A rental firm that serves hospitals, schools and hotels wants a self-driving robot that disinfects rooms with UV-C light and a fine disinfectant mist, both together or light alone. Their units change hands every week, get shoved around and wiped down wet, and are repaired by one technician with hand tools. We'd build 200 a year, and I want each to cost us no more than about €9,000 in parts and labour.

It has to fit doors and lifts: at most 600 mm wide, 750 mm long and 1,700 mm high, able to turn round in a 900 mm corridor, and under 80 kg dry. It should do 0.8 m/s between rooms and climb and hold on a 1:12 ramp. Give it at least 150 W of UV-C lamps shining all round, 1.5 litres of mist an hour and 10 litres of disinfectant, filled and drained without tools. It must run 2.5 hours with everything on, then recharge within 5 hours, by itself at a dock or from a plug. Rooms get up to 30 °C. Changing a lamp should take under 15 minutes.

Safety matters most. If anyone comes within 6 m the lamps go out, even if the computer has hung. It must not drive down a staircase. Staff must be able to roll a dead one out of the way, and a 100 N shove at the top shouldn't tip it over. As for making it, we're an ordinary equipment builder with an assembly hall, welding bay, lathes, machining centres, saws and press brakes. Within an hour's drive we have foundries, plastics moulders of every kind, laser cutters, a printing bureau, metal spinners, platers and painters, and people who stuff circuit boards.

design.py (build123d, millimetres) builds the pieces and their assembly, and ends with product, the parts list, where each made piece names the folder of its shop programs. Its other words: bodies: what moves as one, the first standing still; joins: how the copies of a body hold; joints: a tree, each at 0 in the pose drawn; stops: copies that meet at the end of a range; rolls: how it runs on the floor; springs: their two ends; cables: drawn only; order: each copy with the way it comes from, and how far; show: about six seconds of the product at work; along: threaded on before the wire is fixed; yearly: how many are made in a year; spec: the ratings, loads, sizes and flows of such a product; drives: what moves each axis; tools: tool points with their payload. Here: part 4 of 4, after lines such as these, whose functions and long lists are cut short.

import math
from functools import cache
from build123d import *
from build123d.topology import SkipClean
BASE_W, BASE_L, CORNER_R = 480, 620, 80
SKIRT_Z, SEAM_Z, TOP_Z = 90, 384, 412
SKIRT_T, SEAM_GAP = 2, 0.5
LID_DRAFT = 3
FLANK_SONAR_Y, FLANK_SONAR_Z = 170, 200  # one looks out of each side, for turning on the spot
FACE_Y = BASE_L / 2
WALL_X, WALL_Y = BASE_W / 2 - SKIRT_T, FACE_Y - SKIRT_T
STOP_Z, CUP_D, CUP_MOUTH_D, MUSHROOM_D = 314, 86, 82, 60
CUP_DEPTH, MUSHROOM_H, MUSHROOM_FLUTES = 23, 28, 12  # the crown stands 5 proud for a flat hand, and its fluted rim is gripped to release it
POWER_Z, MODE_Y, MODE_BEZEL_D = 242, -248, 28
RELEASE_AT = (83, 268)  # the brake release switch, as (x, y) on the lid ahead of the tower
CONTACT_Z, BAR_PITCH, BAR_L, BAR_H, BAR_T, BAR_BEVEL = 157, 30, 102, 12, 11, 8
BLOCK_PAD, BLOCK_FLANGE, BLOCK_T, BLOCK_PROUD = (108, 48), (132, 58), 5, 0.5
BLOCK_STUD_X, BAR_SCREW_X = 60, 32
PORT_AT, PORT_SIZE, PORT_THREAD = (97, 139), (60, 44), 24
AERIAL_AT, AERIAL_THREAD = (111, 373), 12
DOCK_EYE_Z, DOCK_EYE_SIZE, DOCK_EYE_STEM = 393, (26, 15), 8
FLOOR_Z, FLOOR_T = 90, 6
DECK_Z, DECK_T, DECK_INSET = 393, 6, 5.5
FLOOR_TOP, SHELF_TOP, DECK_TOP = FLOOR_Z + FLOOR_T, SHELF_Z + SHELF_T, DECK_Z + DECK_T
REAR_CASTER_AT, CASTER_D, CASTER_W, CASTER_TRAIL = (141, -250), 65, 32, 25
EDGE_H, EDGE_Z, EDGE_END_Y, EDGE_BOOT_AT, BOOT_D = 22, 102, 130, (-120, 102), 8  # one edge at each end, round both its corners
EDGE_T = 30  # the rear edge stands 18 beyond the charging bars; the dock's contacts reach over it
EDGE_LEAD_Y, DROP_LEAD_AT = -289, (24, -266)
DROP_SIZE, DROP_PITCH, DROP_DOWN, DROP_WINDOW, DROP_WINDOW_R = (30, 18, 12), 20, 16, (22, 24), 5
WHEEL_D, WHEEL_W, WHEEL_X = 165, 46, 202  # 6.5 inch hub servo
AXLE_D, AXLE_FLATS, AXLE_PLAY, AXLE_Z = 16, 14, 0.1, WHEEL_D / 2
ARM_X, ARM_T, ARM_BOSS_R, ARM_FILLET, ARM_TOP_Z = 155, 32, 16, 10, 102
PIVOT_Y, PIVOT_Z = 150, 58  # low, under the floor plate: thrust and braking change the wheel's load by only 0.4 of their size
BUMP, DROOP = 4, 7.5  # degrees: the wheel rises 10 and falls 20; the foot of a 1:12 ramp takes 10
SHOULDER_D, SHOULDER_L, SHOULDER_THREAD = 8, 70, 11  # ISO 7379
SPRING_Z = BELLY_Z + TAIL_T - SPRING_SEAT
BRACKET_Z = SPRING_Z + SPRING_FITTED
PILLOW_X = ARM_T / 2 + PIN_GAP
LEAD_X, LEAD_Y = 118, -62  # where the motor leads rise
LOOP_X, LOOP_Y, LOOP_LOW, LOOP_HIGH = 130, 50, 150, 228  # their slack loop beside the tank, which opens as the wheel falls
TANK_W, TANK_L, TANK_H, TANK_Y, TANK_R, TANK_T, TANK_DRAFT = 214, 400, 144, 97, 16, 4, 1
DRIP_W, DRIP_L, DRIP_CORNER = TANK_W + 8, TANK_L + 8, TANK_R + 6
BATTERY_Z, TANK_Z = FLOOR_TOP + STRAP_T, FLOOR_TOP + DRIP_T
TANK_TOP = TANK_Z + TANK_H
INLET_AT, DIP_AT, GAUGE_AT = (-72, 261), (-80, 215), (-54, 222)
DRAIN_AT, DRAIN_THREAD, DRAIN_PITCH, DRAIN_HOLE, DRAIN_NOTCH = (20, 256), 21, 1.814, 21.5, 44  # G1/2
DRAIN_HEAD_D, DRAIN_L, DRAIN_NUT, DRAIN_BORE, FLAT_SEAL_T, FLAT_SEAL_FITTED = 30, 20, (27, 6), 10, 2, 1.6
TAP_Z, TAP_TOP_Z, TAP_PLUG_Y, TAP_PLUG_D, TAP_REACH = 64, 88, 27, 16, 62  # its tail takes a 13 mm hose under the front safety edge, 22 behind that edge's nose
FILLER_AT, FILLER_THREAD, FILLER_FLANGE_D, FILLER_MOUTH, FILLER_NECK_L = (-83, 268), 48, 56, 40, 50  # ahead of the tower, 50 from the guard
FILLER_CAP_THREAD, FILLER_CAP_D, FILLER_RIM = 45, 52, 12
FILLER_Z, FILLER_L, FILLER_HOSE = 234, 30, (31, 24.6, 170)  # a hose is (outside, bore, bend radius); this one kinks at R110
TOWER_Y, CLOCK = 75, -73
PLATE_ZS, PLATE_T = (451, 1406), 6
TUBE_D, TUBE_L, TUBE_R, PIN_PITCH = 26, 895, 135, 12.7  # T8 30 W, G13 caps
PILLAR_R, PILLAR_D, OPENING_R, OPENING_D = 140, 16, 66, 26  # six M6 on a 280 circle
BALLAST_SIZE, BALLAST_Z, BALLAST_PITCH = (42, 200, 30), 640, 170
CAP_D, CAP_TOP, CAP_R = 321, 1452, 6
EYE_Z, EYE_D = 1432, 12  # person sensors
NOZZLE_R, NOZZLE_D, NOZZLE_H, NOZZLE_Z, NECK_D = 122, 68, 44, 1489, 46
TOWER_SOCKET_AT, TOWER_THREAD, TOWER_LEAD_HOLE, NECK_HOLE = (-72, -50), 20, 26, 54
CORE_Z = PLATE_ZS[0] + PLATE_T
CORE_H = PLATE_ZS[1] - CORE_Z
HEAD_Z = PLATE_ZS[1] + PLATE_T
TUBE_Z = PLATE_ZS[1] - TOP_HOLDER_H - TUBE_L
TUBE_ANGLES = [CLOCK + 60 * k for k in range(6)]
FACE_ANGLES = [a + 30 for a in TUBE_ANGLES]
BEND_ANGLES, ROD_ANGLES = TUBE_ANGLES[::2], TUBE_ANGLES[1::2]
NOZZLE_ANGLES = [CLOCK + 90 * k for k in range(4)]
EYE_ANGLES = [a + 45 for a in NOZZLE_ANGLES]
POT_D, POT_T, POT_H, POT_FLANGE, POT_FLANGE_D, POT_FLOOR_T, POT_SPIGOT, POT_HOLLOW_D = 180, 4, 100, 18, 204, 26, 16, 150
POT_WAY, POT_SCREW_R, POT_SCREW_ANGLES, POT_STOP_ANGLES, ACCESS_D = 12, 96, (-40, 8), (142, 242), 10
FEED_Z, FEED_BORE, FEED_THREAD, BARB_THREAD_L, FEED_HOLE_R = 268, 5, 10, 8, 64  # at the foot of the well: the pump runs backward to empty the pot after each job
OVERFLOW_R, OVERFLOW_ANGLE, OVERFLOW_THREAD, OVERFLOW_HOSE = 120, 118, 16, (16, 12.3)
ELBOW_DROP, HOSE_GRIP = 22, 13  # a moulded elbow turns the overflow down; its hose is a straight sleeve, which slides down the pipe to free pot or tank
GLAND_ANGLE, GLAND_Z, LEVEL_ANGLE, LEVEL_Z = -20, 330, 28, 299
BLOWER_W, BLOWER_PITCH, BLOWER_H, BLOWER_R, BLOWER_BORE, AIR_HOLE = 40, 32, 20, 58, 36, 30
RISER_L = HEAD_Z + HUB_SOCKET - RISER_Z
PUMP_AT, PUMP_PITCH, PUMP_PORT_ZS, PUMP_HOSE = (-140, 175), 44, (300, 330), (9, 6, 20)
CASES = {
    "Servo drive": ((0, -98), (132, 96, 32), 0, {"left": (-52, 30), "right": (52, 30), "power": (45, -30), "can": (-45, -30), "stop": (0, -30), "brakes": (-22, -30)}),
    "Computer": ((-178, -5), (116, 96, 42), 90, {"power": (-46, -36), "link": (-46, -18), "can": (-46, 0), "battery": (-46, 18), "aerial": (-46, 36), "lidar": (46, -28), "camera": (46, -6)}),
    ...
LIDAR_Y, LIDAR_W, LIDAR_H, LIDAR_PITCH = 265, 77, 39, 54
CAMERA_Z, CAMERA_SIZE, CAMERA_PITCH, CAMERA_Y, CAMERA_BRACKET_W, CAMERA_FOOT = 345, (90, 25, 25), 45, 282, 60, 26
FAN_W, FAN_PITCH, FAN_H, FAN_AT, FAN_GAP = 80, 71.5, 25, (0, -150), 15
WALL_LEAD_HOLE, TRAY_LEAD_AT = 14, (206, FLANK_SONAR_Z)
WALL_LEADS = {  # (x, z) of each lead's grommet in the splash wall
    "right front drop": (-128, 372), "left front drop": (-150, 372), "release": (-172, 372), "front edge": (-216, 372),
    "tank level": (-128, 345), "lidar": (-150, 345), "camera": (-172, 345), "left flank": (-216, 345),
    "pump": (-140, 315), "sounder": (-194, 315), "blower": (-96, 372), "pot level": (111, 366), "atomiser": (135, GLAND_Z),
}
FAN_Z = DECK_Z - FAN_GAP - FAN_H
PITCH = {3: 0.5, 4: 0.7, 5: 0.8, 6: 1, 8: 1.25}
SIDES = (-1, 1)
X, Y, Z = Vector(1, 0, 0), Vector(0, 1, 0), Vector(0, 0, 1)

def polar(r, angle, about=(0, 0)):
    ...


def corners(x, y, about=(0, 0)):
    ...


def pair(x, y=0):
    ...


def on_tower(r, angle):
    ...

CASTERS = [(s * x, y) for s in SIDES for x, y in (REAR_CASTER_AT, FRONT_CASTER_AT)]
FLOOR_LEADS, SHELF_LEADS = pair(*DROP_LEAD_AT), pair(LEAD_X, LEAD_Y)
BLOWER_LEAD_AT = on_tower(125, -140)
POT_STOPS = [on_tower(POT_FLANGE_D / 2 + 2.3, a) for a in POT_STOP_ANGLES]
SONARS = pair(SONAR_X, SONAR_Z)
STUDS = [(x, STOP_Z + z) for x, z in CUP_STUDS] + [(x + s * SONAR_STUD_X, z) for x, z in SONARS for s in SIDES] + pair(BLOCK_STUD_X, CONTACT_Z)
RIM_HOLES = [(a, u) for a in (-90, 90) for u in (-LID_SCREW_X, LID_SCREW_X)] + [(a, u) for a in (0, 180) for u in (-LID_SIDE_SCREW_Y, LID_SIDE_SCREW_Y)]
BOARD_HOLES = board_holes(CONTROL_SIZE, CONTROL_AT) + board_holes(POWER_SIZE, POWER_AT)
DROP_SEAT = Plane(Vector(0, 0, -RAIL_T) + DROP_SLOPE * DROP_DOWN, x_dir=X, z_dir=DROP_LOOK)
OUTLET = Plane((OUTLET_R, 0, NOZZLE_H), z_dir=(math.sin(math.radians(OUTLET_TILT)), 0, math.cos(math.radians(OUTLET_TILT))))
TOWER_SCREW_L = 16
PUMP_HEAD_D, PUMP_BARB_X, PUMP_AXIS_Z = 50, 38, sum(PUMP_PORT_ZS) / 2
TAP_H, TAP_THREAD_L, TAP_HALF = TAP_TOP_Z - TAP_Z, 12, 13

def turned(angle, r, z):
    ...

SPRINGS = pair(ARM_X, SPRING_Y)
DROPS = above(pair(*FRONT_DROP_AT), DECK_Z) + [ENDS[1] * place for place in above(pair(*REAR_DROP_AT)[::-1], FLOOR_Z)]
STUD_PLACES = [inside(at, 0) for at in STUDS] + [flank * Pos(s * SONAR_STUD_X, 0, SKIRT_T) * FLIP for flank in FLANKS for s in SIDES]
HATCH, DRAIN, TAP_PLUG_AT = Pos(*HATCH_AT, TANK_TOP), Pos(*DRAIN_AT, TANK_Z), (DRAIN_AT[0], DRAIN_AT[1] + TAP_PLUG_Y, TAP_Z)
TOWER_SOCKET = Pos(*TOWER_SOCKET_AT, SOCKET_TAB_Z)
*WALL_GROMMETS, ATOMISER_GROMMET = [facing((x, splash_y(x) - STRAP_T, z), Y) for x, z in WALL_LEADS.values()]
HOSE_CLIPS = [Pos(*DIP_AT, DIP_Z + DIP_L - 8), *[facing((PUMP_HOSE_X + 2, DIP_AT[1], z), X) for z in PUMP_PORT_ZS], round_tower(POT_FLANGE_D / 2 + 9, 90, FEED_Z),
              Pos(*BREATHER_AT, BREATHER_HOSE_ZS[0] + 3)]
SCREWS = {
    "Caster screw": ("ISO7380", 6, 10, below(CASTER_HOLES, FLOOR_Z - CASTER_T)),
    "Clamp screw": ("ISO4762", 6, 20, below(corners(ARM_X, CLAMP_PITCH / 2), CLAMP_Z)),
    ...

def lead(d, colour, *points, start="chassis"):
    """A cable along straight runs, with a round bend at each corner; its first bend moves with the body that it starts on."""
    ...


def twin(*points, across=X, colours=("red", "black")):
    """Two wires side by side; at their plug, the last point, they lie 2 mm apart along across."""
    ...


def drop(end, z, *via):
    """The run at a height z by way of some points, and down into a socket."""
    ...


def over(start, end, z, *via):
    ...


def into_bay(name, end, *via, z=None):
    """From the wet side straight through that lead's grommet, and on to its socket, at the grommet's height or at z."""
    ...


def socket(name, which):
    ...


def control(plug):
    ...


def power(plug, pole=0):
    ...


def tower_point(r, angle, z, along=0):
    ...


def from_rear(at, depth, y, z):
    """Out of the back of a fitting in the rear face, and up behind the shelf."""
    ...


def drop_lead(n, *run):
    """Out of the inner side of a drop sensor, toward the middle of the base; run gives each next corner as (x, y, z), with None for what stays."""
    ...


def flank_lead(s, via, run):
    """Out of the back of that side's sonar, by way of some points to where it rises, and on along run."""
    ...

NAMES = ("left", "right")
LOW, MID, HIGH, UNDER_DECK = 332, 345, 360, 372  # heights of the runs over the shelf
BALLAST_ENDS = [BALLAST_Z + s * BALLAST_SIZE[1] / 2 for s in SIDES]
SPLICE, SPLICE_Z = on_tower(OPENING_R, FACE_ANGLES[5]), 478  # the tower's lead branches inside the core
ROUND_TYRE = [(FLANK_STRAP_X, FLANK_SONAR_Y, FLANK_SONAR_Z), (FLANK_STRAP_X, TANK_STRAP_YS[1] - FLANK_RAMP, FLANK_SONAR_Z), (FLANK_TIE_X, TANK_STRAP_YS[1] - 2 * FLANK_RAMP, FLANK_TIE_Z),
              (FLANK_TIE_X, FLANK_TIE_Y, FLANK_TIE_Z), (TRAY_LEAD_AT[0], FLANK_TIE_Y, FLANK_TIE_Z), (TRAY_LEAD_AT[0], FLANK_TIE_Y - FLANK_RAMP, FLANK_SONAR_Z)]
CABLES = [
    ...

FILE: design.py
    *[lead(4, colour, *from_rear((BAR_SCREW_X, CONTACT_Z + s * BAR_PITCH / 2), SKIRT_T + BLOCK_T + 2, -265 - 4 * s, MID), *drop(power("dock", 0.7 * s), MID)) for s, colour in zip(SIDES, ("black", "red"))],
    *[lead(6, "black", (s * (ARM_X - PILLOW_X + 4), 0, AXLE_Z), (s * LEAD_X, 0, AXLE_Z), (s * LEAD_X, 0, LOOP_LOW), (s * LOOP_X, LOOP_Y, LOOP_LOW), (s * LOOP_X, LOOP_Y, LOOP_HIGH),
           (s * LEAD_X, LEAD_Y, LOOP_HIGH), (s * LEAD_X, LEAD_Y, 325), *drop(socket("Servo drive", side), 325), start=f"{side} arm") for s, side in zip(SIDES, NAMES)],
    *[lead(3, "black", *over(tuple(Vector(socket("Servo drive", side)) - 4 * Y), control(f"{side} brake"), 318)) for side in NAMES],
    lead(4, "black", *over(socket("Servo drive", "brakes"), control("drive brakes"), 325)),
    lead(4, "black", *over(socket("Reserve battery", "out"), control("reserve"), LOW + 6)),
    lead(4, "yellow", (*RELEASE_AT, TOP_Z - 30), (*RELEASE_AT, HIGH + 2), (RELEASE_AT[0], 234, HIGH + 2), (WALL_LEADS["release"][0], 234, HIGH + 2), *into_bay("release", control("release"))),
    lead(4, "yellow", (0, CUP_DEPTH + 46 - FACE_Y, STOP_Z), (0, -205, STOP_Z), (0, -165, MID), *drop(socket("Safety relay", "stop"), MID)),
    *twin((EDGE_BOOT_AT[0], 4 - WALL_Y, EDGE_BOOT_AT[1]), (EDGE_BOOT_AT[0], EDGE_LEAD_Y, EDGE_BOOT_AT[1]), (EDGE_BOOT_AT[0], EDGE_LEAD_Y, HIGH), *drop(socket("Safety relay", "rear"), HIGH)),
    *twin((EDGE_BOOT_AT[0], WALL_Y - 4, EDGE_BOOT_AT[1]), (EDGE_BOOT_AT[0], 262, EDGE_BOOT_AT[1]), (-216, 218, EDGE_BOOT_AT[1]), (-216, 218, UNDER_DECK), *into_bay("front edge", socket("Safety relay", "front"))),
    *twin(*over(socket("Safety relay", "coil"), socket("Main contactor", "coil"), MID)),
    lead(4, "yellow", *over(socket("Safety relay", "drive"), socket("Servo drive", "stop"), LOW + 6)),
    lead(4, "yellow", *over(socket("Safety relay", "link"), control("safety"), LOW)),
    lead(4, "yellow", *over(socket("Safety relay", "edges"), control("edges"), LOW + 6)),
    lead(4, "yellow", *over(socket("Lamp contactor", "coil"), control("lamp coil"), HIGH - 6, (55, -198))),
    lead(4, "grey", (0, 30 - FACE_Y, POWER_Z), (0, -260, POWER_Z), (-50, -260, POWER_Z), (-50, -260, LOW), *drop(control("power button"), LOW)),
    lead(4, "grey", (0, MODE_Y, TOP_Z - 30), (0, MODE_Y, HIGH), *drop(control("mode button"), HIGH)),
    lead(4, "grey", (0, 14.5 - FACE_Y, DOCK_EYE_Z + 0.7), (0, -280, DOCK_EYE_Z + 0.7), (0, -280, 362), *drop(control("dock eye"), 362)),
    *[lead(4, "grey", *from_rear(at, SKIRT_T + 12, -268, z), *drop(control(f"{side} sonar"), z)) for at, side, z in zip(SONARS, NAMES, (LOW, MID))],
    flank_lead(-1, [(-TRAY_LEAD_AT[0], FLANK_SONAR_Y, FLANK_SONAR_Z)], into_bay("left flank", control("left flank"), (-218, -70), (-206, -200))),
    flank_lead(1, ROUND_TYRE, drop(control("right flank"), 322)),
    drop_lead(0, (-150, None, None)),
    drop_lead(1, (135, None, None), (105, 228, None), (-128, None, None)),

    *[drop_lead(n, (x, None, None), (None, y, None), (None, None, MID)) for n, (x, y) in enumerate(pair(*DROP_LEAD_AT), 2)],
    lead(4, "grey", (*GAUGE_AT, TANK_TOP + 3), (*GAUGE_AT, MID + 6), (-110, 200, MID + 6), *into_bay("tank level", control("tank level"), (-128, -60))),
    lead(4, "grey", tower_point(POT_D / 2 + 18, LEVEL_ANGLE, LEVEL_Z), tower_point(126, LEVEL_ANGLE, LEVEL_Z), tower_point(126, LEVEL_ANGLE, HIGH + 6), *into_bay("pot level", control("pot level"), (60, -96), (-60, -96))),
    *twin((-BLOWER_R - BLOWER_W / 2, TOWER_Y, DECK_TOP + 12), (BLOWER_LEAD_AT[0], TOWER_Y, DECK_TOP + 12), (*BLOWER_LEAD_AT, DECK_TOP + 12), (*BLOWER_LEAD_AT, UNDER_DECK),
          *into_bay("blower", control("blower")), across=Y),
    *twin((FAN_AT[0] - FAN_W / 2, FAN_AT[1], FAN_Z + 12), *drop(control("fan"), FAN_Z + 12, (-62, FAN_AT[1])), across=Y),
    lead(4, "grey", (PUMP_AT[0], PUMP_AT[1] - 25, PUMP_AXIS_Z), *into_bay("pump", control("pump"), (-136, 0), (-136, -60), z=HIGH - 4)),
    *twin(socket("Sounder", "in"), (*socket("Sounder", "in")[:2], WALL_LEADS["sounder"][1]), *into_bay("sounder", control("sounder"), (-194, 10), z=MID + 6), across=Y),
    lead(4, "blue", *over(socket("Computer", "link"), control("computer"), HIGH)),
    lead(4, "blue", *over(socket("Computer", "can"), socket("Servo drive", "can"), LOW, (-120, -50))),
    lead(3, "black", (AERIAL_AT[0], 14 - FACE_Y, AERIAL_AT[1]), *drop(socket("Computer", "aerial"), AERIAL_AT[1], (AERIAL_AT[0], -255), (-60, -200))),
    lead(4, "blue", (-20, LIDAR_Y - LIDAR_W / 2, SHELF_TOP + 10), (-20, 200, SHELF_TOP + 10), (-20, 200, MID - 6), (-100, 200, MID - 6), *into_bay("lidar", socket("Computer", "lidar"))),
    lead(4, "blue", (-CAMERA_SIZE[0] / 2, CAMERA_Y + 12, CAMERA_Z), (-61, CAMERA_Y + 12, CAMERA_Z), (-61, 238, CAMERA_Z), (-172, 170, CAMERA_Z), *into_bay("camera", socket("Computer", "camera"))),
    lead(6, "black", tuple((TOWER_SOCKET * Pos(0, 0, 30)).position), (*TOWER_SOCKET_AT, 422), (*SPLICE, 422), (*SPLICE, SPLICE_Z)),
    *[wire for end, z, via in ((FACE_ANGLES[5], 490, []), (FACE_ANGLES[1], 490, FACE_ANGLES[:1]), (FACE_ANGLES[3], 505, FACE_ANGLES[4:5]))
      for wire in twin((*SPLICE, SPLICE_Z), (*SPLICE, z), *[tower_point(60, a, z) for a in via], tower_point(80, end, z), tower_point(80, end, BALLAST_ENDS[0]))],
    *[wire for face in FACE_ANGLES[1::2] for s in SIDES for z0, z1, end in ((CORE_Z, PLATE_ZS[0] - 8, BALLAST_ENDS[0]), (PLATE_ZS[1], HEAD_Z + 8, BALLAST_ENDS[1]))
      for wire in twin(tower_point(TUBE_R, face + 30 * s, z0), tower_point(TUBE_R, face + 30 * s, z1), tower_point(OPENING_R, face, z1, 5 * s), tower_point(OPENING_R, face, end, 5 * s), colours=("white", "white"))],
    lead(3, "grey", (*SPLICE, SPLICE_Z), (*SPLICE, 515), tower_point(OPENING_R, FACE_ANGLES[0], 515), tower_point(OPENING_R, FACE_ANGLES[0], EYE_Z), tower_point(110, EYE_ANGLES[0], EYE_Z), tower_point(CAP_D / 2 - 20, EYE_ANGLES[0], EYE_Z)),
    *[lead(3, "grey", tower_point(CAP_D / 2 - 20, a, EYE_Z), tower_point(112, a, EYE_Z), tower_point(78, a + 10, HEAD_Z + 12), tower_point(78, a + 80, HEAD_Z + 12),
           tower_point(112, a + 90, EYE_Z), tower_point(CAP_D / 2 - 20, a + 90, EYE_Z)) for a in EYE_ANGLES[:3]],
]


# ---- Pieces
STEEL, ALLOY, SHEET = "mild steel S235", "aluminium 6061-T6", "aluminium 5052-H32"
WHITE, BLACK, GREY = "#f2f2ee paint", "black paint", "#9a9da5 plastic"
MADE = {
    "Floor plate": (STEEL, BLACK), "Post": ("aluminium 6063-T6", "aluminium"), "Skirt shim": (SHEET, "aluminium"), "Shelf": (SHEET, "aluminium"), "Deck": (ALLOY, "aluminium"),
    "Battery tray": (SHEET, "aluminium"), "Battery clamp": (STEEL, "zinc steel"), "Tank strap": (SHEET, "aluminium"),
    "Splash wall": (SHEET, "aluminium"), "Socket bracket": (SHEET, "aluminium"), "Camera bracket": (STEEL, BLACK), "Drop bracket": (STEEL, BLACK),
    "Swing arm": (ALLOY, "aluminium"), "Axle clamp": (STEEL, "zinc steel"), "Pivot pin": ("steel C45", "blackened steel"), "Pivot block": (ALLOY, "aluminium"),
    "Spring bracket": (STEEL, "zinc steel"), "Spring guide": ("free-cutting steel 11SMnPb30", "zinc steel"), "Spring": ("spring steel", "blackened steel"),
    "Rear skirt": (SHEET, WHITE), "Front skirt": (SHEET, WHITE), "Lid": ("ABS", WHITE), "Stop cup": ("acetal (POM)", "#55565a plastic"),
    "Contact block": ("PBT-GF30 V0", "#f2f2ee plastic"), "Charging bar": ("brass C360", "#6f6a5e nickel"),
    "Tank": ("HDPE", "#e8e8dc plastic"), "Drip tray": ("ABS", "black plastic"), "Pot floor": ("PVC", GREY), "Pot wall": ("PVC", GREY), "Pot lid": ("PVC", GREY), "Riser socket": ("PVC", GREY),
    "Pot gasket": ("foam", "black rubber"),  # closed-cell EPDM, self-adhesive, with a slippery film on its underside
    "Overflow pipe": ("PVC", GREY), "Filler pipe": ("PVC", GREY), "Vent pipe": ("PVC", GREY), "Dip tube": ("PVC", GREY), "Riser": ("PVC", GREY), "Mist hub": ("PVC", GREY), "Branch": ("PVC", GREY),
    "Neck": ("PVC", "#3c4048 plastic"), "Nozzle": ("PVC", GREY),
    "Collar seal": ("foam", "#6e3038 rubber"),  # closed-cell silicone foam, which bears UV-C
    "Collar": (SHEET, WHITE), "Pillar": (ALLOY, "aluminium"), "Lamp plate": (ALLOY, "aluminium"), "Tie rod": (ALLOY, "aluminium"), "Stile": (ALLOY, "aluminium"),
    "Reflector": ("aluminium 1050-H14", "polished aluminium"), "Guard half": ("stainless steel 304", "stainless steel"), "Cap": (SHEET, WHITE),
    "Control board": ("FR4", "green plastic"), "Power board": ("FR4", "green plastic"),
}


def unit(name, finish, grams, material="ABS", **more):
    return {"bought": name, "finish": finish, "material": material, "grams": grams, **more}


def thread(d, pitch, z0, z1, male=True, at=((0, 0),)):
    return [{"male": male, "d": d, "pitch": pitch, "from": [x, y, z0], "to": [x, y, z1]} for x, y in at]


def lock_nut(d):
    return unit(f"panel nut M{d} x 1", "nickel", round(d / 4), "brass C360", threads=thread(d, 1, 0, 4, False))


HUB = "hub servo motor 6.5 inch, brushless, 24 V 150 W 6.5 N m, with Halls, 1024-line encoder and a spring-applied brake of 8 N m"
CASTER = "swivel plate caster 65 x 32, double ball race, 50 kg"
STOP_UNIT, PORT_UNIT = "emergency stop button 22 mm, 60 mm mushroom, turn to release", "charging socket 2-pole 16 A with pilot contact and flap"
POWER_UNIT, MODE_UNIT = "latching push button 19 mm, 24 V 5 A, with green LED", "push button 22 mm, two contacts, 24 V"
RELEASE_UNIT = "selector switch 22 mm, two positions, 1 NO and 1 NC, sealed IP67, 24 V 3 A"
HATCH_UNIT, TAP_UNIT = "spin-weld inspection port 92 with screw lid and gasket", "quarter-turn angle drain cock G1/2 with a 13 mm hose tail"
TRIM, WALL_GROMMET = "push-on sponge edge seal 6.5 x 9 for 1.5 mm sheet", "membrane cable grommet 4 x 14 x 1.5"
BOUGHT = {
    "Caster plate": unit(CASTER, "blackened steel", 150, STEEL), "Caster fork": unit(CASTER, "blackened steel", 150, STEEL), "Caster wheel": unit(CASTER, "#1c1c1c plastic", 110, "TPU"),
    "Hub stator": unit(HUB, "steel", 950, STEEL), "Hub winding": unit(HUB, "copper", 420, "copper"), "Hub encoder": unit(HUB, "green plastic", 15, "FR4"),
    "Hub brake": unit(HUB, "zinc steel", 240, STEEL), "Hub brake disc": unit(HUB, "steel", 35, STEEL),
    "Hub bearing inner ring": unit(HUB, "steel", 12, "bearing steel 100Cr6"), "Hub bearing outer ring": unit(HUB, "steel", 27, "bearing steel 100Cr6"),
    "Hub magnet ring": unit(HUB, "nickel", 150, STEEL), "Hub rotor drum": unit(HUB, "blackened steel", 620, STEEL), "Hub cover": unit(HUB, "aluminium", 160, "aluminium A380"),
    "Hub lip seal": unit(HUB, "black rubber", 4, "rubber NBR"), "Tyre": unit(HUB, "black rubber", 350, "rubber NR"),
    "Pivot bearing inner ring": {"bought": "BEARING 6001"}, "Pivot bearing outer ring": {"bought": "BEARING 6001"},
    "Set screw": {"bought": "ISO4026 M5x8"}, "Droop washer": unit("wide washer ISO 7093, 8.4 x 24 x 2", "zinc steel", 6, STEEL),
    "Droop screw": unit("shoulder screw ISO 7379, 8 x 70 with M6 thread", "blackened steel", 35, "alloy steel 42CrMo4", threads=thread(6, PITCH[6], -SHOULDER_L - SHOULDER_THREAD, -SHOULDER_L)),
    "Tower screw": unit("flanged button head screw ISO 7380-2, M6 x 16", "stainless steel", 5, "stainless steel 304", threads=thread(6, PITCH[6], -TOWER_SCREW_L, 0)),
    "Bump buffer": unit("rubber buffer ring 8.5 x 19 x 15", "black rubber", 4, "rubber NR"),
    **{name: unit("safety edge switch strip 22 x 30, 800 long, for bends of R80, self-adhesive, 24 V", "black rubber", 260, "rubber EPDM") for name in ("Rear safety edge", "Front safety edge")},
    "Drop sensor": unit("laser distance sensor 2 m, 5 V, whose output is high while it sees the floor", "black plastic", 10, threads=thread(3, 0.5, 0, 6, False, pair(DROP_PITCH / 2))),
    "Battery": unit("lithium iron phosphate battery 25.6 V 50 Ah with protection board, thermistor, charge counter and RS-485 port", "#24508c plastic", 11000),
    "Reserve battery": unit("NiMH standby battery 24 V 0.7 Ah with its own charger and thermal cut-out", "black plastic", 300),
    "Servo drive": unit("two-channel servo drive 24 V, 15 A a channel, CAN, with quick-stop and direction-limit inputs and two brake outputs", "black paint", 430, ALLOY),
    "Computer": unit("fanless computer 9 to 36 V 20 W with ignition input, radio, CAN, RS-232, RS-485 and inertial unit", "dark grey paint", 600, ALLOY),
    "Safety relay": unit("configurable safety relay 24 V, two channels, with safety edge, permit and timed override inputs, manual reset, and status, direction and delayed outputs", "yellow plastic", 170),
    "Main contactor": unit("DC contactor 24 V 50 A with coil diode", "black plastic", 130), "Lamp contactor": unit("DC contactor 24 V 50 A with coil diode and mirror contact", "black plastic", 130),
    "Main fuse": unit("MIDI fuse 40 A in its holder", "black plastic", 45), "Sounder": unit("voice sounder 24 V 3 W", "black plastic", 60),
    "Lidar": unit("2D lidar 30 m, 5 V 2 W", "black plastic", 190, threads=thread(3, 0.5, 0, 7, False, corners(LIDAR_PITCH / 2, LIDAR_PITCH / 2))),
    "Depth camera": unit("stereo depth camera, USB 5 V 2 W", "dark grey paint", 75, ALLOY, threads=thread(3, 0.5, 0, 6, False, pair(CAMERA_PITCH / 2))),
    "Sonar": unit("ultrasonic range sensor 40 kHz 5 V", "black plastic", 18),
    "Dock sensor": unit("infrared dock receiver 5 V, self-adhesive", "#6c6c6a plastic", 4),
    "Person sensor": unit("infrared person sensor M12, 8 m, 24 V, with two contacts that open without power", "#f2f2ee plastic", 6, "HDPE", threads=thread(EYE_D, 1, -20, 0)), "Person sensor nut": lock_nut(EYE_D),
    "Stop button": unit(STOP_UNIT, "black plastic", 25, threads=thread(22, 1, -20, 0)), "Stop mushroom": unit(STOP_UNIT, "#8c1020 plastic", 25), "Stop button nut": lock_nut(22),
    "Stop contacts": unit("contact block 2 NC, 24 V 6 A, on a threaded carrier", "dark grey plastic", 35, threads=thread(22, 1, -10, -22, False)),
    "Power button": unit(POWER_UNIT, "#7ee89a plastic", 20, threads=thread(19, 1, -20, 0)), "Power button lens": unit(POWER_UNIT, "#20d060 plastic", 1, "PC"), "Power button nut": lock_nut(19),
    "Mode button": unit(MODE_UNIT, "stainless steel", 30, "stainless steel 304", threads=thread(22, 1, -20, 0)), "Mode button cap": unit(MODE_UNIT, "white plastic", 1, "PC"), "Mode button nut": lock_nut(22),
    "Brake release switch": unit(RELEASE_UNIT, "stainless steel", 35, "stainless steel 304", threads=thread(22, 1, -20, 0)), "Brake release knob": unit(RELEASE_UNIT, "stainless steel", 18, "stainless steel 304"),
    "Brake release nut": lock_nut(22),
    "Charge port": unit(PORT_UNIT, "#d8d6cc plastic", 30, threads=thread(PORT_THREAD, 1, -16, 0)), "Charge port flap": unit(PORT_UNIT, "#e2e0d6 plastic", 9), "Charge port nut": lock_nut(PORT_THREAD),
    "Aerial": unit("stub aerial 2.4 GHz, bulkhead M12", "brass", 20, "brass C360", threads=thread(AERIAL_THREAD, 1, -14, 0)), "Aerial nut": lock_nut(AERIAL_THREAD),
    "Tower socket": unit("keyed panel socket 7-pole 15 A", "nickel", 25, "zinc", threads=thread(TOWER_THREAD, 1, -14, 0)), "Tower socket nut": lock_nut(TOWER_THREAD),
    "Tower plug": unit("keyed cable plug 7-pole 15 A", "nickel", 30, "zinc"),
    "Cooling fan": unit("fan 80 x 25, IP55, 24 V 2 W", "black plastic", 85), "Fan spacer": unit("round spacer 4.3 x 8 x 15", "aluminium", 1.5, ALLOY),
    "Blower": unit("sealed blower fan 40 x 20, IP68, 24 V 3 W", "black plastic", 35),
    "Ballast": unit("twin ballast 24 V DC, 2 x 30 W", "white paint", 280, ALLOY, threads=thread(3, 0.5, 0, -7, False, [(0, s * BALLAST_PITCH / 2) for s in SIDES])),
    "UV lamp": unit("UV-C tube lamp T8 G13 30 W, ozone-free quartz", "#c8f4ff plastic", 130, "glass"),
    "Lower lamp holder": unit("G13 rotary lock lamp holder, ceramic, sprung", "white plastic", 55, "ceramic"), "Upper lamp holder": unit("G13 rotary lock lamp holder, ceramic", "white plastic", 25, "ceramic"),
    "Atomiser": unit("submersible ultrasonic atomiser, 6 discs 1.7 MHz with driver, 24 V 120 W 1.8 L/h", "stainless steel", 600, "stainless steel 316"),
    "Pump": unit("peristaltic pump 24 V 5 W 200 mL/min, with run and direction inputs", "#d8d8d8 plastic", 200),
    "Suction hose": unit("silicone hose 6 x 9", "white rubber", 3, "silicone"), "Feed hose": unit("silicone hose 6 x 9", "white rubber", 8, "silicone"), "Vent hose": unit("silicone hose 6 x 9", "white rubber", 7, "silicone"),
    "Overflow hose": unit("silicone hose 12 x 16", "white rubber", 3, "silicone"), "Filler hose": unit("silicone hose 25 x 31", "white rubber", 45, "silicone"),
    "Overflow barb": unit("elbow hose barb 12 mm, M16 x 1.5", "white plastic", 10, "PVC", threads=thread(OVERFLOW_THREAD, 1.5, -BARB_THREAD_L, 0)),
    "Hose barb": unit("hose barb 6 mm, M10 x 1", "white plastic", 2, "PVC", threads=thread(FEED_THREAD, 1, -BARB_THREAD_L, 0)), "Cable gland": {"bought": "GLAND M12"},
    "Barb nut": unit("locknut M16 x 1.5", "white plastic", 0.9, "PVC", threads=thread(OVERFLOW_THREAD, 1.5, 0, 3, False)), "Gland nut": unit("locknut M12 x 1.5", "white plastic", 0.6, "PP", threads=thread(12, 1.5, 0, 3, False)),
    **{name: unit(f"spring hose clip {size[0]}", "stainless steel", size[0] / 10, "stainless steel 304")
       for name, size in (("Hose clip", PUMP_HOSE), ("Overflow hose clip", OVERFLOW_HOSE), ("Filler hose clip", FILLER_HOSE))},
    "Tank level switch": unit("two-level float switch 5 V in a rubber bung, 130 long", "white rubber", 25, "rubber EPDM"),
    "Pot level switch": unit("optical level switch M12 x 1, 5 V", "white plastic", 8, "PPSU", threads=thread(12, 1, -9, 0)),
    "Level switch nut": unit("locknut M12 x 1", "white plastic", 0.6, "PP", threads=thread(12, 1, 0, 3, False)),
    "Filler grommet": unit("pipe grommet 25 x 31", "black rubber", 3, "rubber EPDM"), "Overflow grommet": unit("pipe grommet 12 x 19", "black rubber", 2, "rubber EPDM"),
    **{name: unit("pipe grommet 6 x 12", "black rubber", 1, "rubber EPDM") for name in ("Dip tube grommet", "Vent grommet")},
    "Duckbill": unit("plug-in duckbill check valve 10 mm, opening at 1 mbar", "white rubber", 1, "silicone"),
    "Hatch ring": unit(HATCH_UNIT, "white plastic", 17, "HDPE"), "Hatch gasket": unit(HATCH_UNIT, "black rubber", 4, "rubber EPDM"), "Hatch lid": unit(HATCH_UNIT, "white plastic", 45, "HDPE"),
    "Tank outlet": unit("flanged tank connector G1/2", GREY, 10, "PVC", threads=thread(DRAIN_THREAD, DRAIN_PITCH, -DRAIN_L, 0)), "Outlet washer": unit("sealing washer 21 x 30 x 2", "black rubber", 1, "rubber EPDM"),
    "Outlet nut": unit("back nut G1/2", GREY, 2.5, "PVC", threads=thread(DRAIN_THREAD, DRAIN_PITCH, 0, DRAIN_NUT[1], False)),
    "Drain tap": unit(TAP_UNIT, GREY, 32, "PVC", threads=thread(DRAIN_THREAD, DRAIN_PITCH, TAP_H, TAP_H - TAP_THREAD_L, False)), "Drain tap plug": unit(TAP_UNIT, "#24508c plastic", 11, "PVC"),
    "Filler neck": unit("deck filler 40 for 25 mm hose", "white plastic", 25, "PVC", threads=thread(FILLER_THREAD, 1, -15, 0) + thread(FILLER_CAP_THREAD, 2, 2, FILLER_RIM)), "Filler nut": lock_nut(FILLER_THREAD),
    "Filler cap": unit("fluted screw cap M45 x 2", "white plastic", 10, "PP", threads=thread(FILLER_CAP_THREAD, 2, 3, FILLER_RIM, False)),
    "Pot O-ring": {"bought": "ORING 166x3", "material": "rubber EPDM"}, "Riser O-ring": {"bought": "ORING 49x3", "material": "rubber EPDM"}, "Nozzle O-ring": {"bought": "ORING 35x3", "material": "rubber EPDM"},
    "Slot nut": unit("T-slot nut M4 with spring ball, slot 8", "zinc steel", 7, STEEL, threads=thread(4, 0.7, 1.6, -3.8, False)), "Spacer": unit("round spacer 10.5 x 16 x 15", "aluminium", 5, ALLOY),
    "Standoff": {"bought": "STANDOFF M3x10"}, "Stud": {"bought": "STUD M3x10", "finish": WHITE}, "Lid pad": {"bought": "FOOT 20x11"},
    "Wall stud": {"bought": "STUD M3x10", "finish": "stainless steel"}, **{name: {"bought": "ISO4032 M3", "finish": "stainless steel"} for name in ("Stud nut", "Wall stud nut")},
    "Lid grommet": unit("mounting grommet M3 for a 6 mm hole", "white rubber", 0.2, "silicone"), "Cap washer": unit("sealing washer 4 x 9 x 1", "white rubber", 0.1, "silicone"),
    "Neck grommet": unit("sealing grommet 45 x 54 x 1.5", "white rubber", 4, "silicone"), "Strap lining": unit("self-adhesive foam strip 20 x 10 with a slippery facing", "black rubber", 10, "foam"),
    "Tank stop": unit("round spacer 5.3 x 10 x 25", "aluminium", 4, ALLOY), "Collar kerb": unit("self-adhesive silicone strip 3 x 4", "white rubber", 11, "silicone"),
    "Wall seal": unit(TRIM, "black rubber", 25, "foam"), "Tray seal": unit(TRIM, "black rubber", 14, "foam"), "Floor seal": unit("self-adhesive foam tape 6 x 1.5", "black rubber", 1, "foam"),
    "Wall grommet": unit(WALL_GROMMET, "black rubber", 1, "rubber EPDM"), "Tray grommet": unit(WALL_GROMMET, "black rubber", 1, "rubber EPDM"),
    "Atomiser lead grommet": unit("membrane cable grommet 5 x 14 x 1.5", "black rubber", 1, "rubber EPDM"), "Vent hose grommet": unit("open grommet 9 x 14 x 6", "black rubber", 1, "rubber EPDM"),
    "Foam pad": unit("self-adhesive foam pad 20 x 30 x 3", "black rubber", 0.3, "foam"), "Deck seal": unit("self-adhesive foam strip 12 x 14, 8 kPa at 25%", "black rubber", 9, "foam"),
    "Floor grommet": unit("split cable grommet 4 x 10 x 6", "black rubber", 1, "rubber EPDM"), "Shelf grommet": unit("split cable grommet 6 x 16 x 4", "black rubber", 1, "rubber EPDM"),
    "Deck grommet": unit("split cable grommet 8 x 12 x 6", "black rubber", 1, "rubber EPDM"), "Tower lead grommet": unit("split cable grommet 6 x 26 x 6", "black rubber", 5, "rubber EPDM"),
    "Plate grommet": unit("open grommet 20 x 26 x 6", "white rubber", 2, "silicone"),
    **{name: {"bought": f"{standard} M{d}x{length}", "finish": "stainless steel"} for name, (standard, d, length, _) in SCREWS.items()},
}


# ---- Order of assembly
def named(name, *numbers):
    return [f"{name}-{n}" for n in numbers or (1,)]


def first(name, count):
    return named(name, *range(1, count + 1))


def put(what, way=None, travel=40):
    what = [what if what[0] == "@" or what[-1].isdigit() else f"{what}-1"] if isinstance(what, str) else what
    return {"put": what} if way is None else {"put": what, "from": list(way), "travel": travel}


def laid_in(what, how):
    return {**put(what), "in_place": how}


def driven(name, numbers=None, travel=None):
    """Steps for screws: those that point the same way go in together."""
    *_, length, places = SCREWS[name]
    ways = {}
    for n in numbers or range(1, len(places) + 1):
        ways.setdefault(tuple(round(c, 4) for c in Plane(places[n - 1]).z_dir), []).append(n)
    return [put(named(name, *alike), way, travel or length + 2) for way, alike in ways.items()]


def group(name, steps, way, travel):
    return [{"group": name, "steps": steps}, put(f"@{name}", way, travel)]


def outward(angle):
    return Vector(polar(1, angle))


def arm_parts(n):
    return [f"{name}-{n}" for name in ("Hub stator", "Hub winding", "Hub encoder", "Hub brake")] + named("Hub bearing inner ring", 2 * n - 1, 2 * n)


def wheel_parts(n):
    return [f"{name}-{n}" for name in ("Hub rotor drum", "Hub magnet ring", "Hub brake disc", "Hub cover", "Hub lip seal", "Tyre")] + named("Hub bearing outer ring", 2 * n - 1, 2 * n)


def drive_steps(n):
    """The drive goes in from below with its spring slack; then the arm is pushed up, with 45 N, and the droop screw is run home against its shoulder."""
    bearings = [put(named("Pivot bearing inner ring", k) + named("Pivot bearing outer ring", k), s * X, 12) for k, s in zip((2 * n - 1, 2 * n), SIDES)]
    blocks = [put(f"Pivot block-{k}", s * X, 12) for k, s in zip((2 * n - 1, 2 * n), SIDES)]
    arm = [put(f"Swing arm-{n}"), put(f"Pivot pin-{n}", X, 45), put(f"Set screw-{n}", -Z, 12), *bearings, *blocks,
           put(arm_parts(n) + wheel_parts(n), -Z, 120), put(f"Axle clamp-{n}", -Z, 20), *driven("Clamp screw", (2 * n - 1, 2 * n)), put(f"Spring-{n}", Z, 20)]
    strut = [put(f"Spring bracket-{n}"), put(f"Spring guide-{n}", -Z, 10), *driven("Guide bolt", (n,)), put(f"Bump buffer-{n}", -Z, 20)]
    return [*group(f"strut {n}", strut, Z, 40), *driven("Bracket screw", (2 * n - 1, 2 * n)), *group(f"drive {n}", arm, -Z, 180), *driven("Block screw", range(4 * n - 3, 4 * n + 1)),
            *group(f"droop stop {n}", [put(f"Droop screw-{n}"), put(f"Droop washer-{n}", Z, 85)], -Z, 90)]


def drop_steps(n):
    sensor = [put(f"Drop bracket-{n}"), put(f"Drop sensor-{n}", Plane(DROPS[n - 1] * DROP_SEAT.location).z_dir, 10), *driven("Drop sensor screw", (2 * n - 1, 2 * n))]
    return [*group(f"drop sensor {n}", sensor, -Z, 40), *driven("Drop bracket screw", (2 * n - 1, 2 * n))]


def pot_fitting(name, lock, angle):
    return [put(name, outward(angle), 20), put(lock, -outward(angle), 15)]


# "opened": O-rings are stretched or folded into their grooves
POT_WALL_STEPS = [put("Pot wall"), *pot_fitting("Overflow barb", "Barb nut", OVERFLOW_ANGLE), *pot_fitting("Cable gland", "Gland nut", GLAND_ANGLE), *pot_fitting("Pot level switch", "Level switch nut", LEVEL_ANGLE)]
POT_STEPS = [put("Pot floor"), put("Hose barb", Y, 12), *group("pot wall", POT_WALL_STEPS, Z, 60), put("Atomiser", Z, 120),
             *group("pot lid", [put("Pot lid"), laid_in("Pot O-ring", "opened")], Z, 30), *driven("Pot lid screw")]
# The outlet goes in through the hatch's hole, and its nut clamps the drip tray to the tank
TANK_STEPS = [put("Tank"), put("Drip tray", -Z), put("Outlet washer", Z, 160), put("Tank outlet", Z, 180), put("Outlet nut", -Z, 25), put(["Drain tap-1", "Drain tap plug-1"], -Z, 20),
              put(["Hatch ring-1", "Hatch gasket-1", "Hatch lid-1"], Z, 15), put([f"{name} grommet-1" for name in ("Filler", "Overflow", "Dip tube", "Vent")], Z, 10), put("Tank level switch", Z, 140),
              put(["Filler pipe-1", "Vent pipe-1", "Dip tube-1"], Z, 150), *group("overflow", [put("Overflow pipe"), put("Duckbill", -Z, 12)], Z, 150)]
SPLASH_STEPS = [put("Splash wall"), put(first("Wall stud", 2), Y, 15), put("Socket bracket", -Y, 15), put(first("Wall stud nut", 2), -Y, 12), put("Tower socket", Z), put("Tower socket nut", -Z, 22),
                put([*first("Wall grommet", len(WALL_GROMMETS)), "Atomiser lead grommet-1"], Y, 10), laid_in("Wall seal", "wound")]
# The posts are screwed to the shelf on the bench, so that they take its spacing; the frame is then set down on its four feet
FRAME_STEPS = [put("Shelf"), put(first("Shelf grommet", len(SHELF_LEADS)), Z, 10), put(first("Standoff", len(BOARD_HOLES + POT_STOPS)), -Z, 15), put(["Control board-1", "Power board-1"], Z), *driven("Board screw"),
               put([f"{name}-1" for name in (*CASES, "Pump", "Lidar")], Z), *group("splash wall", SPLASH_STEPS, Z, 40), *driven("Case screw"), *driven("Lidar screw"),
               put(named("Post", 1, 3), -Y), put(named("Post", 2, 4), Y), put(named("Slot nut", 1, 2, 5, 6), -Z, 100), put(named("Slot nut", 3, 4, 7, 8), Z, 60), *driven("Shelf screw")]
DECK_STEPS = [put("Deck"), put(["Deck grommet-1", "Vent hose grommet-1"], Z, 10), put(first("Pillar", 6), Z), *driven("Pillar screw"), put(first("Fan spacer", 4), -Z), put("Cooling fan", -Z), *driven("Fan screw"),
              put("Riser socket", Z), laid_in("Riser O-ring", "opened"), put("Blower", Z), *driven("Blower screw"), put("Pot gasket", -Z),
              *group("camera", [put("Camera bracket"), put("Depth camera", Y), *driven("Camera screw")], -Z, 40), *driven("Camera bracket screw"), *drop_steps(1), *drop_steps(2), put("Lid pad", Z)]
FRONT_STEPS = [put("Front skirt"), *[step for k, s in enumerate(SIDES) for step in (put(named("Stud", 10 + 2 * k, 11 + 2 * k), s * X, 15), put(f"Sonar-{3 + k}", -s * X, 20),
                                                                                    put(named("Stud nut", 10 + 2 * k, 11 + 2 * k), -s * X, 12))], put("Front safety edge", Y, 200)]
REAR_STEPS = [put("Rear skirt"), put(first("Stud", len(STUDS)), -Y, 15), put(["Stop cup-1", "Contact block-1", *first("Sonar", 2)], Y, 20), put(first("Stud nut", len(STUDS)), Y, 12),
              put(first("Charging bar", 2), -Y), *driven("Bar screw"), put(["Stop button-1", "Stop mushroom-1"], -Y, 60), put("Stop button nut", Y, 20), put("Stop contacts", Y, 15),
              put(["Power button-1", "Power button lens-1"], -Y), put(["Charge port-1", "Charge port flap-1"], -Y), put("Aerial", -Y),
              put(["Power button nut-1", "Charge port nut-1", "Aerial nut-1"], Y, 32), put("Rear safety edge", -Y, 200)]
LID_STEPS = [put("Lid"), put(["Mode button-1", "Mode button cap-1"], Z), put(["Brake release switch-1", "Brake release knob-1"], Z), put("Filler neck", Z, 60),
             put(["Mode button nut-1", "Brake release nut-1", "Filler nut-1"], -Z, 52), put("Filler cap", Z, 12),
             *[put(f"Lid grommet-{k}", outward(a), 10) for k, (a, _) in enumerate(RIM_HOLES, 1)], put("Deck seal", -Z)]
HEAD_STEPS = [put("Lamp plate-2"), put(named("Plate grommet", 4, 5, 6, 7), Z, 12), put(first("Upper lamp holder", 6), -Z), *driven("Holder screw", range(13, 25), 30)]
TOWER_STEPS = [put("Lamp plate-1"), put(first("Plate grommet", 3), Z, 12), put(first("Lower lamp holder", 6), Z), *driven("Holder screw", range(1, 13), 50), put(first("Tie rod", 3), Z), *driven("Rod screw", (1, 2, 3)),
               *[step for k, a in enumerate(BEND_ANGLES, 1) for step in group(f"reflector {k}", [put(f"Reflector-{k}"), put(f"Ballast-{k}", -outward(a - 30)), *driven("Ballast screw", (2 * k - 1, 2 * k))], Z, CORE_H + 10)],
               *driven("Core screw"), put("Stile-1", X), put("Stile-2", -X), *group("head", HEAD_STEPS, Z, 40), *driven("Rod screw", (4, 5, 6)), *driven("Stile screw")]
# The necks are cemented while they stand in a cap, which spaces them and holds them upright
MANIFOLD_STEPS = [put("Mist hub"), put("Riser", -Z, 20), *[put(f"{name}-{k}", outward(a), 25) for k, a in enumerate(NOZZLE_ANGLES, 1) for name in ("Branch", "Neck")]]
CAP_STEPS = [put("Cap"), put(first("Neck grommet", 4), Z, 10), *[put(f"{name}-{k}", outward(a) * s, 24) for k, a in enumerate(EYE_ANGLES, 1) for name, s in (("Person sensor", 1), ("Person sensor nut", -1))]]
ORDER = [
    put("Floor plate"), put("Floor seal", -Y, 200), put(first("Floor grommet", 2), Z, 10), *drive_steps(1), *drive_steps(2),
    *drop_steps(3), *drop_steps(4),
    *group("battery tray", [put("Battery tray"), put("Tray grommet", Y, 10)], Z, 160), put("Battery", Z, 160), put("Tray seal", Z, 160),
    *[step for n in (1, 2) for step in group(f"clamp {n}", [put(f"Battery clamp-{n}"), put(f"Foam pad-{n}", -Z, 10)], Z, 160)], *driven("Battery screw", travel=160),
    *[step for n in (1, 2) for step in group(f"strap {n}", [put(f"Tank strap-{n}"), put(f"Strap lining-{n}", -Z, 160)], Z, 160)], *driven("Strap screw"),
    put(named("Tank stop", 1, 3), Z), *driven("Tank stop screw", (1, 3)),
    *group("frame", FRAME_STEPS, Z, 180), *driven("Post screw", range(1, 5)),
    *[put([f"Caster {part}-{n}" for part in ("plate", "fork", "wheel")], -Z) for n in range(1, 5)], *driven("Caster screw", travel=100),
    *group("deck", DECK_STEPS, Z, 80), *driven("Post screw", range(5, 9)),
    *group("lid", LID_STEPS, Z, 70), *driven("Lid screw"), put("Dock sensor", Vector(0, -1, math.tan(math.radians(LID_DRAFT))).normalized(), 20),
    *group("pot", POT_STEPS, outward(POT_WAY), 350), *driven("Pot screw"),
    *group("tank", TANK_STEPS, Y, DRIP_L + 20), put(named("Tank stop", 2, 4), Y), *driven("Tank stop screw", (2, 4)),
    put("Overflow hose", -Z, HOSE_GRIP + 2),  # it comes in on the overflow pipe, and is slid up onto the elbow
    *[laid_in(f"{name} hose", "threaded") for name in ("Vent", "Suction", "Feed", "Filler")],
    laid_in(first("Hose clip", len(HOSE_CLIPS)) + first("Overflow hose clip", 2) + first("Filler hose clip", 2), "opened"),  # hoses and spring clips are pushed on by hand
    put("Collar seal", Z), put("Collar", Z), put("Collar kerb", Z), put(first("Spacer", 6), Z), *group("tower", TOWER_STEPS, Z, 60),
    *[{**put(f"Tower screw-{k}"), "path": [list(20 * Z), list(120 * outward(a))]} for k, a in enumerate(FACE_ANGLES, 1)],
    put("Tower lead grommet", -Z, 12), {**put("Tower plug"), "path": [list(13 * Z), list(-40 * X), list(-13 * Z), list(-180 * X)]},
    *group("manifold", MANIFOLD_STEPS, Z, RISER_L), *driven("Hub screw"),
    *[{**put(f"UV lamp-{k}", outward(a), 50), "turn": {"at": [*on_tower(TUBE_R, a), TUBE_Z], "axis": [0, 0, 1], "angle": 90}} for k, a in enumerate(TUBE_ANGLES, 1)],
    put("Guard half-1", -Y, 170), put("Guard half-2", Y, 170), *driven("Guard screw"),
    *group("cap", CAP_STEPS, Z, 100), put(first("Cap washer", 4), Z, 5), *driven("Cap screw"), laid_in(first("Nozzle O-ring", 4), "opened"), put(first("Nozzle", 4), Z, 20),
    put(named("Skirt shim", 1, 2), -Y), put(named("Skirt shim", 3, 4), Y),
    *group("rear skirt", REAR_STEPS, -Y, 320), *group("front skirt", FRONT_STEPS, Y, 320), *driven("Face screw"), *driven("Side screw"),
]

# ---- Motion
CASTER_NAMES = ("left rear", "left front", "right rear", "right front")
BODIES, JOINTS, STOPS = {"chassis": ["Floor plate-1"]}, [], []
for n, (s, side) in enumerate(zip(SIDES, NAMES), 1):
    BODIES[f"{side} arm"] = [f"{name}-{n}" for name in ("Swing arm", "Pivot pin", "Set screw", "Axle clamp")] + named("Clamp screw", 2 * n - 1, 2 * n) + named("Pivot bearing inner ring", 2 * n - 1, 2 * n) + arm_parts(n)
    BODIES[f"{side} wheel"] = wheel_parts(n)
    JOINTS += [{"name": f"{side} suspension", "type": "hinge", "on": "chassis", "moves": f"{side} arm", "at": [s * ARM_X, PIVOT_Y, PIVOT_Z], "axis": [1, 0, 0], "range": [-BUMP, DROOP]},
               {"name": f"{side} wheel", "type": "hinge", "on": f"{side} arm", "moves": f"{side} wheel", "at": [s * WHEEL_X, 0, AXLE_Z], "axis": [-1, 0, 0]}]
    STOPS += [{"joint": f"{side} suspension", "at": at, "between": [f"Swing arm-{n}", f"{name}-{n}"]} for at, name in ((-BUMP, "Bump buffer"), (DROOP, "Droop washer"))]
for n, ((x, y), name) in enumerate(zip(CASTERS, CASTER_NAMES), 1):
    BODIES[f"{name} fork"], BODIES[f"{name} caster"] = [f"Caster fork-{n}"], [f"Caster wheel-{n}"]
    JOINTS += [{"name": f"{name} swivel", "type": "hinge", "on": "chassis", "moves": f"{name} fork", "at": [x, y, FLOOR_Z - 14], "axis": [0, 0, 1]},
               {"name": f"{name} caster", "type": "hinge", "on": f"{name} fork", "moves": f"{name} caster", "at": [x, y - CASTER_TRAIL, CASTER_D / 2], "axis": [-1, 0, 0]}]
BODIES["tap plug"] = ["Drain tap plug-1"]
JOINTS.append({"name": "drain tap", "type": "hinge", "on": "chassis", "moves": "tap plug", "at": list(TAP_PLUG_AT), "axis": [1, 0, 0], "range": [0, 90], "holds_by": ["Drain tap-1", "Drain tap plug-1"]})

JOINS = [
    *[[f"Pivot bearing inner ring-{k}", f"Pivot pin-{(k + 1) // 2}", "press"] for k in range(1, 5)], *[[f"Pivot bearing outer ring-{k}", f"Pivot block-{k}", "press"] for k in range(1, 5)],
    *[[f"Bump buffer-{n}", f"Spring guide-{n}", "glue"] for n in (1, 2)], ["Atomiser-1", "Pot floor-1", "rests"],
    # Self-clinching; the studs go in before the powder coat
    *[[name, "Shelf-1", "press"] for name in first("Standoff", len(BOARD_HOLES + POT_STOPS))],
    *[[name, "Rear skirt-1" if n < len(STUDS) else "Front skirt-1", "press"] for n, name in enumerate(first("Stud", len(STUD_PLACES)))],
    *[[name, "Splash wall-1", "press"] for name in first("Wall stud", 2)],
    ["Hatch ring-1", "Tank-1", "weld"],  # spin-welded
    ["Tower plug-1", "Tower socket-1", "press"],  # a coupling ring locks it; it drops through the deck on its lead, and is mated from the open side once the tower is bolted down
    # Adhesive tape
    *[[f"{a}-1", f"{b}-1", "glue"] for a, b in (("Rear safety edge", "Rear skirt"), ("Front safety edge", "Front skirt"), ("Lid pad", "Deck"), ("Pot gasket", "Deck"), ("Dock sensor", "Lid"), ("Deck seal", "Lid"),
                                                 ("Floor seal", "Floor plate"), ("Collar kerb", "Collar"))],
    *[[f"Skirt shim-{n}", f"Post-{post}", "glue"] for n, post in enumerate((1, 3, 4, 2), 1)],
    *[[f"{a}-{n}", f"{b}-{n}", "glue"] for a, b in (("Foam pad", "Battery clamp"), ("Strap lining", "Tank strap")) for n in (1, 2)],
    # Rubber that its own stretch, squeeze or barb keeps in its seat
    *[[f"Plate grommet-{n}", f"Lamp plate-{1 if n < 4 else 2}", "press"] for n in range(1, 8)],

    *[[grommet, f"{plate}-1", "press"] for name, count, plate in (("Floor", 2, "Floor plate"), ("Shelf", 2, "Shelf"), ("Deck", 1, "Deck"), ("Tower lead", 1, "Deck"), ("Vent hose", 1, "Deck"), ("Lid", 8, "Lid"), ("Neck", 4, "Cap"),
                                                                  ("Wall", len(WALL_GROMMETS), "Splash wall"), ("Atomiser lead", 1, "Splash wall"), ("Tray", 1, "Battery tray"))
      for grommet in first(f"{name} grommet", count)],
    *[[f"{name}-1", "Tank-1", "press"] for name in ("Filler grommet", "Overflow grommet", "Dip tube grommet", "Vent grommet", "Tank level switch")],
    *[[f"{a}-1", f"{b}-1", "press"] for a, b in (("Filler pipe", "Filler grommet"), ("Overflow pipe", "Overflow grommet"), ("Vent pipe", "Vent grommet"), ("Dip tube", "Dip tube grommet"),
                                                  ("Suction hose", "Dip tube"), ("Suction hose", "Pump"), ("Feed hose", "Pump"), ("Feed hose", "Hose barb"), ("Overflow hose", "Overflow barb"),
                                                  ("Overflow hose", "Overflow pipe"), ("Filler hose", "Filler pipe"), ("Filler hose", "Filler neck"), ("Pot O-ring", "Pot lid"),
                                                  ("Vent hose", "Vent pipe"), ("Duckbill", "Overflow pipe"), ("Wall seal", "Splash wall"), ("Tray seal", "Battery tray"))],
    *[[f"Nozzle-{k}", f"Nozzle O-ring-{k}", "press"] for k in range(1, 5)],
    *[[f"Hose clip-{n}", f"{name} hose-1", "clamp"] for n, name in enumerate(("Suction", "Suction", "Feed", "Feed", "Vent"), 1)],
    *[[f"{name} hose clip-{n}", f"{name} hose-1", "clamp"] for name in ("Overflow", "Filler") for n in (1, 2)],
    # PVC cement; the riser socket, and the threads of barbs, gland and level switch, are bedded in sealant
    *[[f"{a}-1", f"{b}-1", "glue"] for a, b in (("Pot wall", "Pot floor"), ("Hose barb", "Pot floor"), ("Overflow barb", "Pot wall"), ("Cable gland", "Pot wall"), ("Pot level switch", "Pot wall"),
                                                 ("Riser socket", "Deck"), ("Riser", "Mist hub"))],
    *[[f"Branch-{k}", other, "glue"] for k in range(1, 5) for other in ("Mist hub-1", f"Neck-{k}")],
]

product = {
    "name": "UV-C and mist disinfection robot",
    "yearly": 200,
    "pieces": {**{name: {"folder": name.lower().replace(" ", "_"), "material": material, "finish": finish} for name, (material, finish) in MADE.items()}, **BOUGHT},
    "bodies": BODIES,
    "joins": JOINS,
    "joints": JOINTS,
    "stops": STOPS,
    "springs": [{"copy": f"Spring-{n}", "from": ["chassis", [x, y, BRACKET_Z]], "to": [f"{side} arm", [x, y, SPRING_Z]]} for n, (side, (x, y)) in enumerate(zip(NAMES, SPRINGS), 1)],
    "drives": [{"joint": f"{side} wheel", "by": [f"Hub stator-{n}", f"Hub rotor drum-{n}"], "rated": 6.5, "peak": 16, "speed": 576, "brake": True} for n, side in enumerate(NAMES, 1)],
    "tools": [{"on": "Tank-1", "at": [0, TANK_Y, TANK_Z + TANK_H / 2], "payload_kg": 10}],  # it has no tool: the payload is the disinfectant
    # It also turns on the spot, by driving its wheels against each other
    "rolls": {"along": [0, 1, 0], "wheels": [[f"{side} wheel", f"Tyre-{n}"] for n, side in enumerate(NAMES, 1)] + [[f"{name} caster", f"Caster wheel-{n}"] for n, name in enumerate(CASTER_NAMES, 1)]},
    "cables": CABLES,
    "order": ORDER,
    "show": [{"light": True, "seconds": 0.5}, {"move": {"roll": 600}, "seconds": 2}, {"move": {f"{side} suspension": -BUMP for side in NAMES}, "seconds": 0.4},
             {"move": {f"{side} suspension": 0 for side in NAMES}, "seconds": 0.4}, {"move": {f"{name} swivel": 180 for name in CASTER_NAMES}, "seconds": 0.8}, {"move": {"roll": 0}, "seconds": 2}],
    "spec": {"grams": 60000,
             "size": [BASE_W + 2 * EDGE_T, None, NOZZLE_Z + NOZZLE_H], "volts": 25.6, "watts": 415, "run_hours": 2.5,
             "flows": [{"of": "air", "bar": 0.001, "in": [-BLOWER_R, TOWER_Y, DECK_Z + DECK_T / 2], "out": list((turned(CLOCK, NOZZLE_R, NOZZLE_Z) * OUTLET.location * Pos(0, 0, -4)).position), "bore": 12},
                       {"of": "water", "bar": 0.02, "in": [*DRAIN_AT, TANK_Z], "out": [DRAIN_AT[0], DRAIN_AT[1] + TAP_REACH - 3, TAP_Z], "open": {"drain tap": 90}, "shut": {"drain tap": 0}, "bore": 8}]},
}
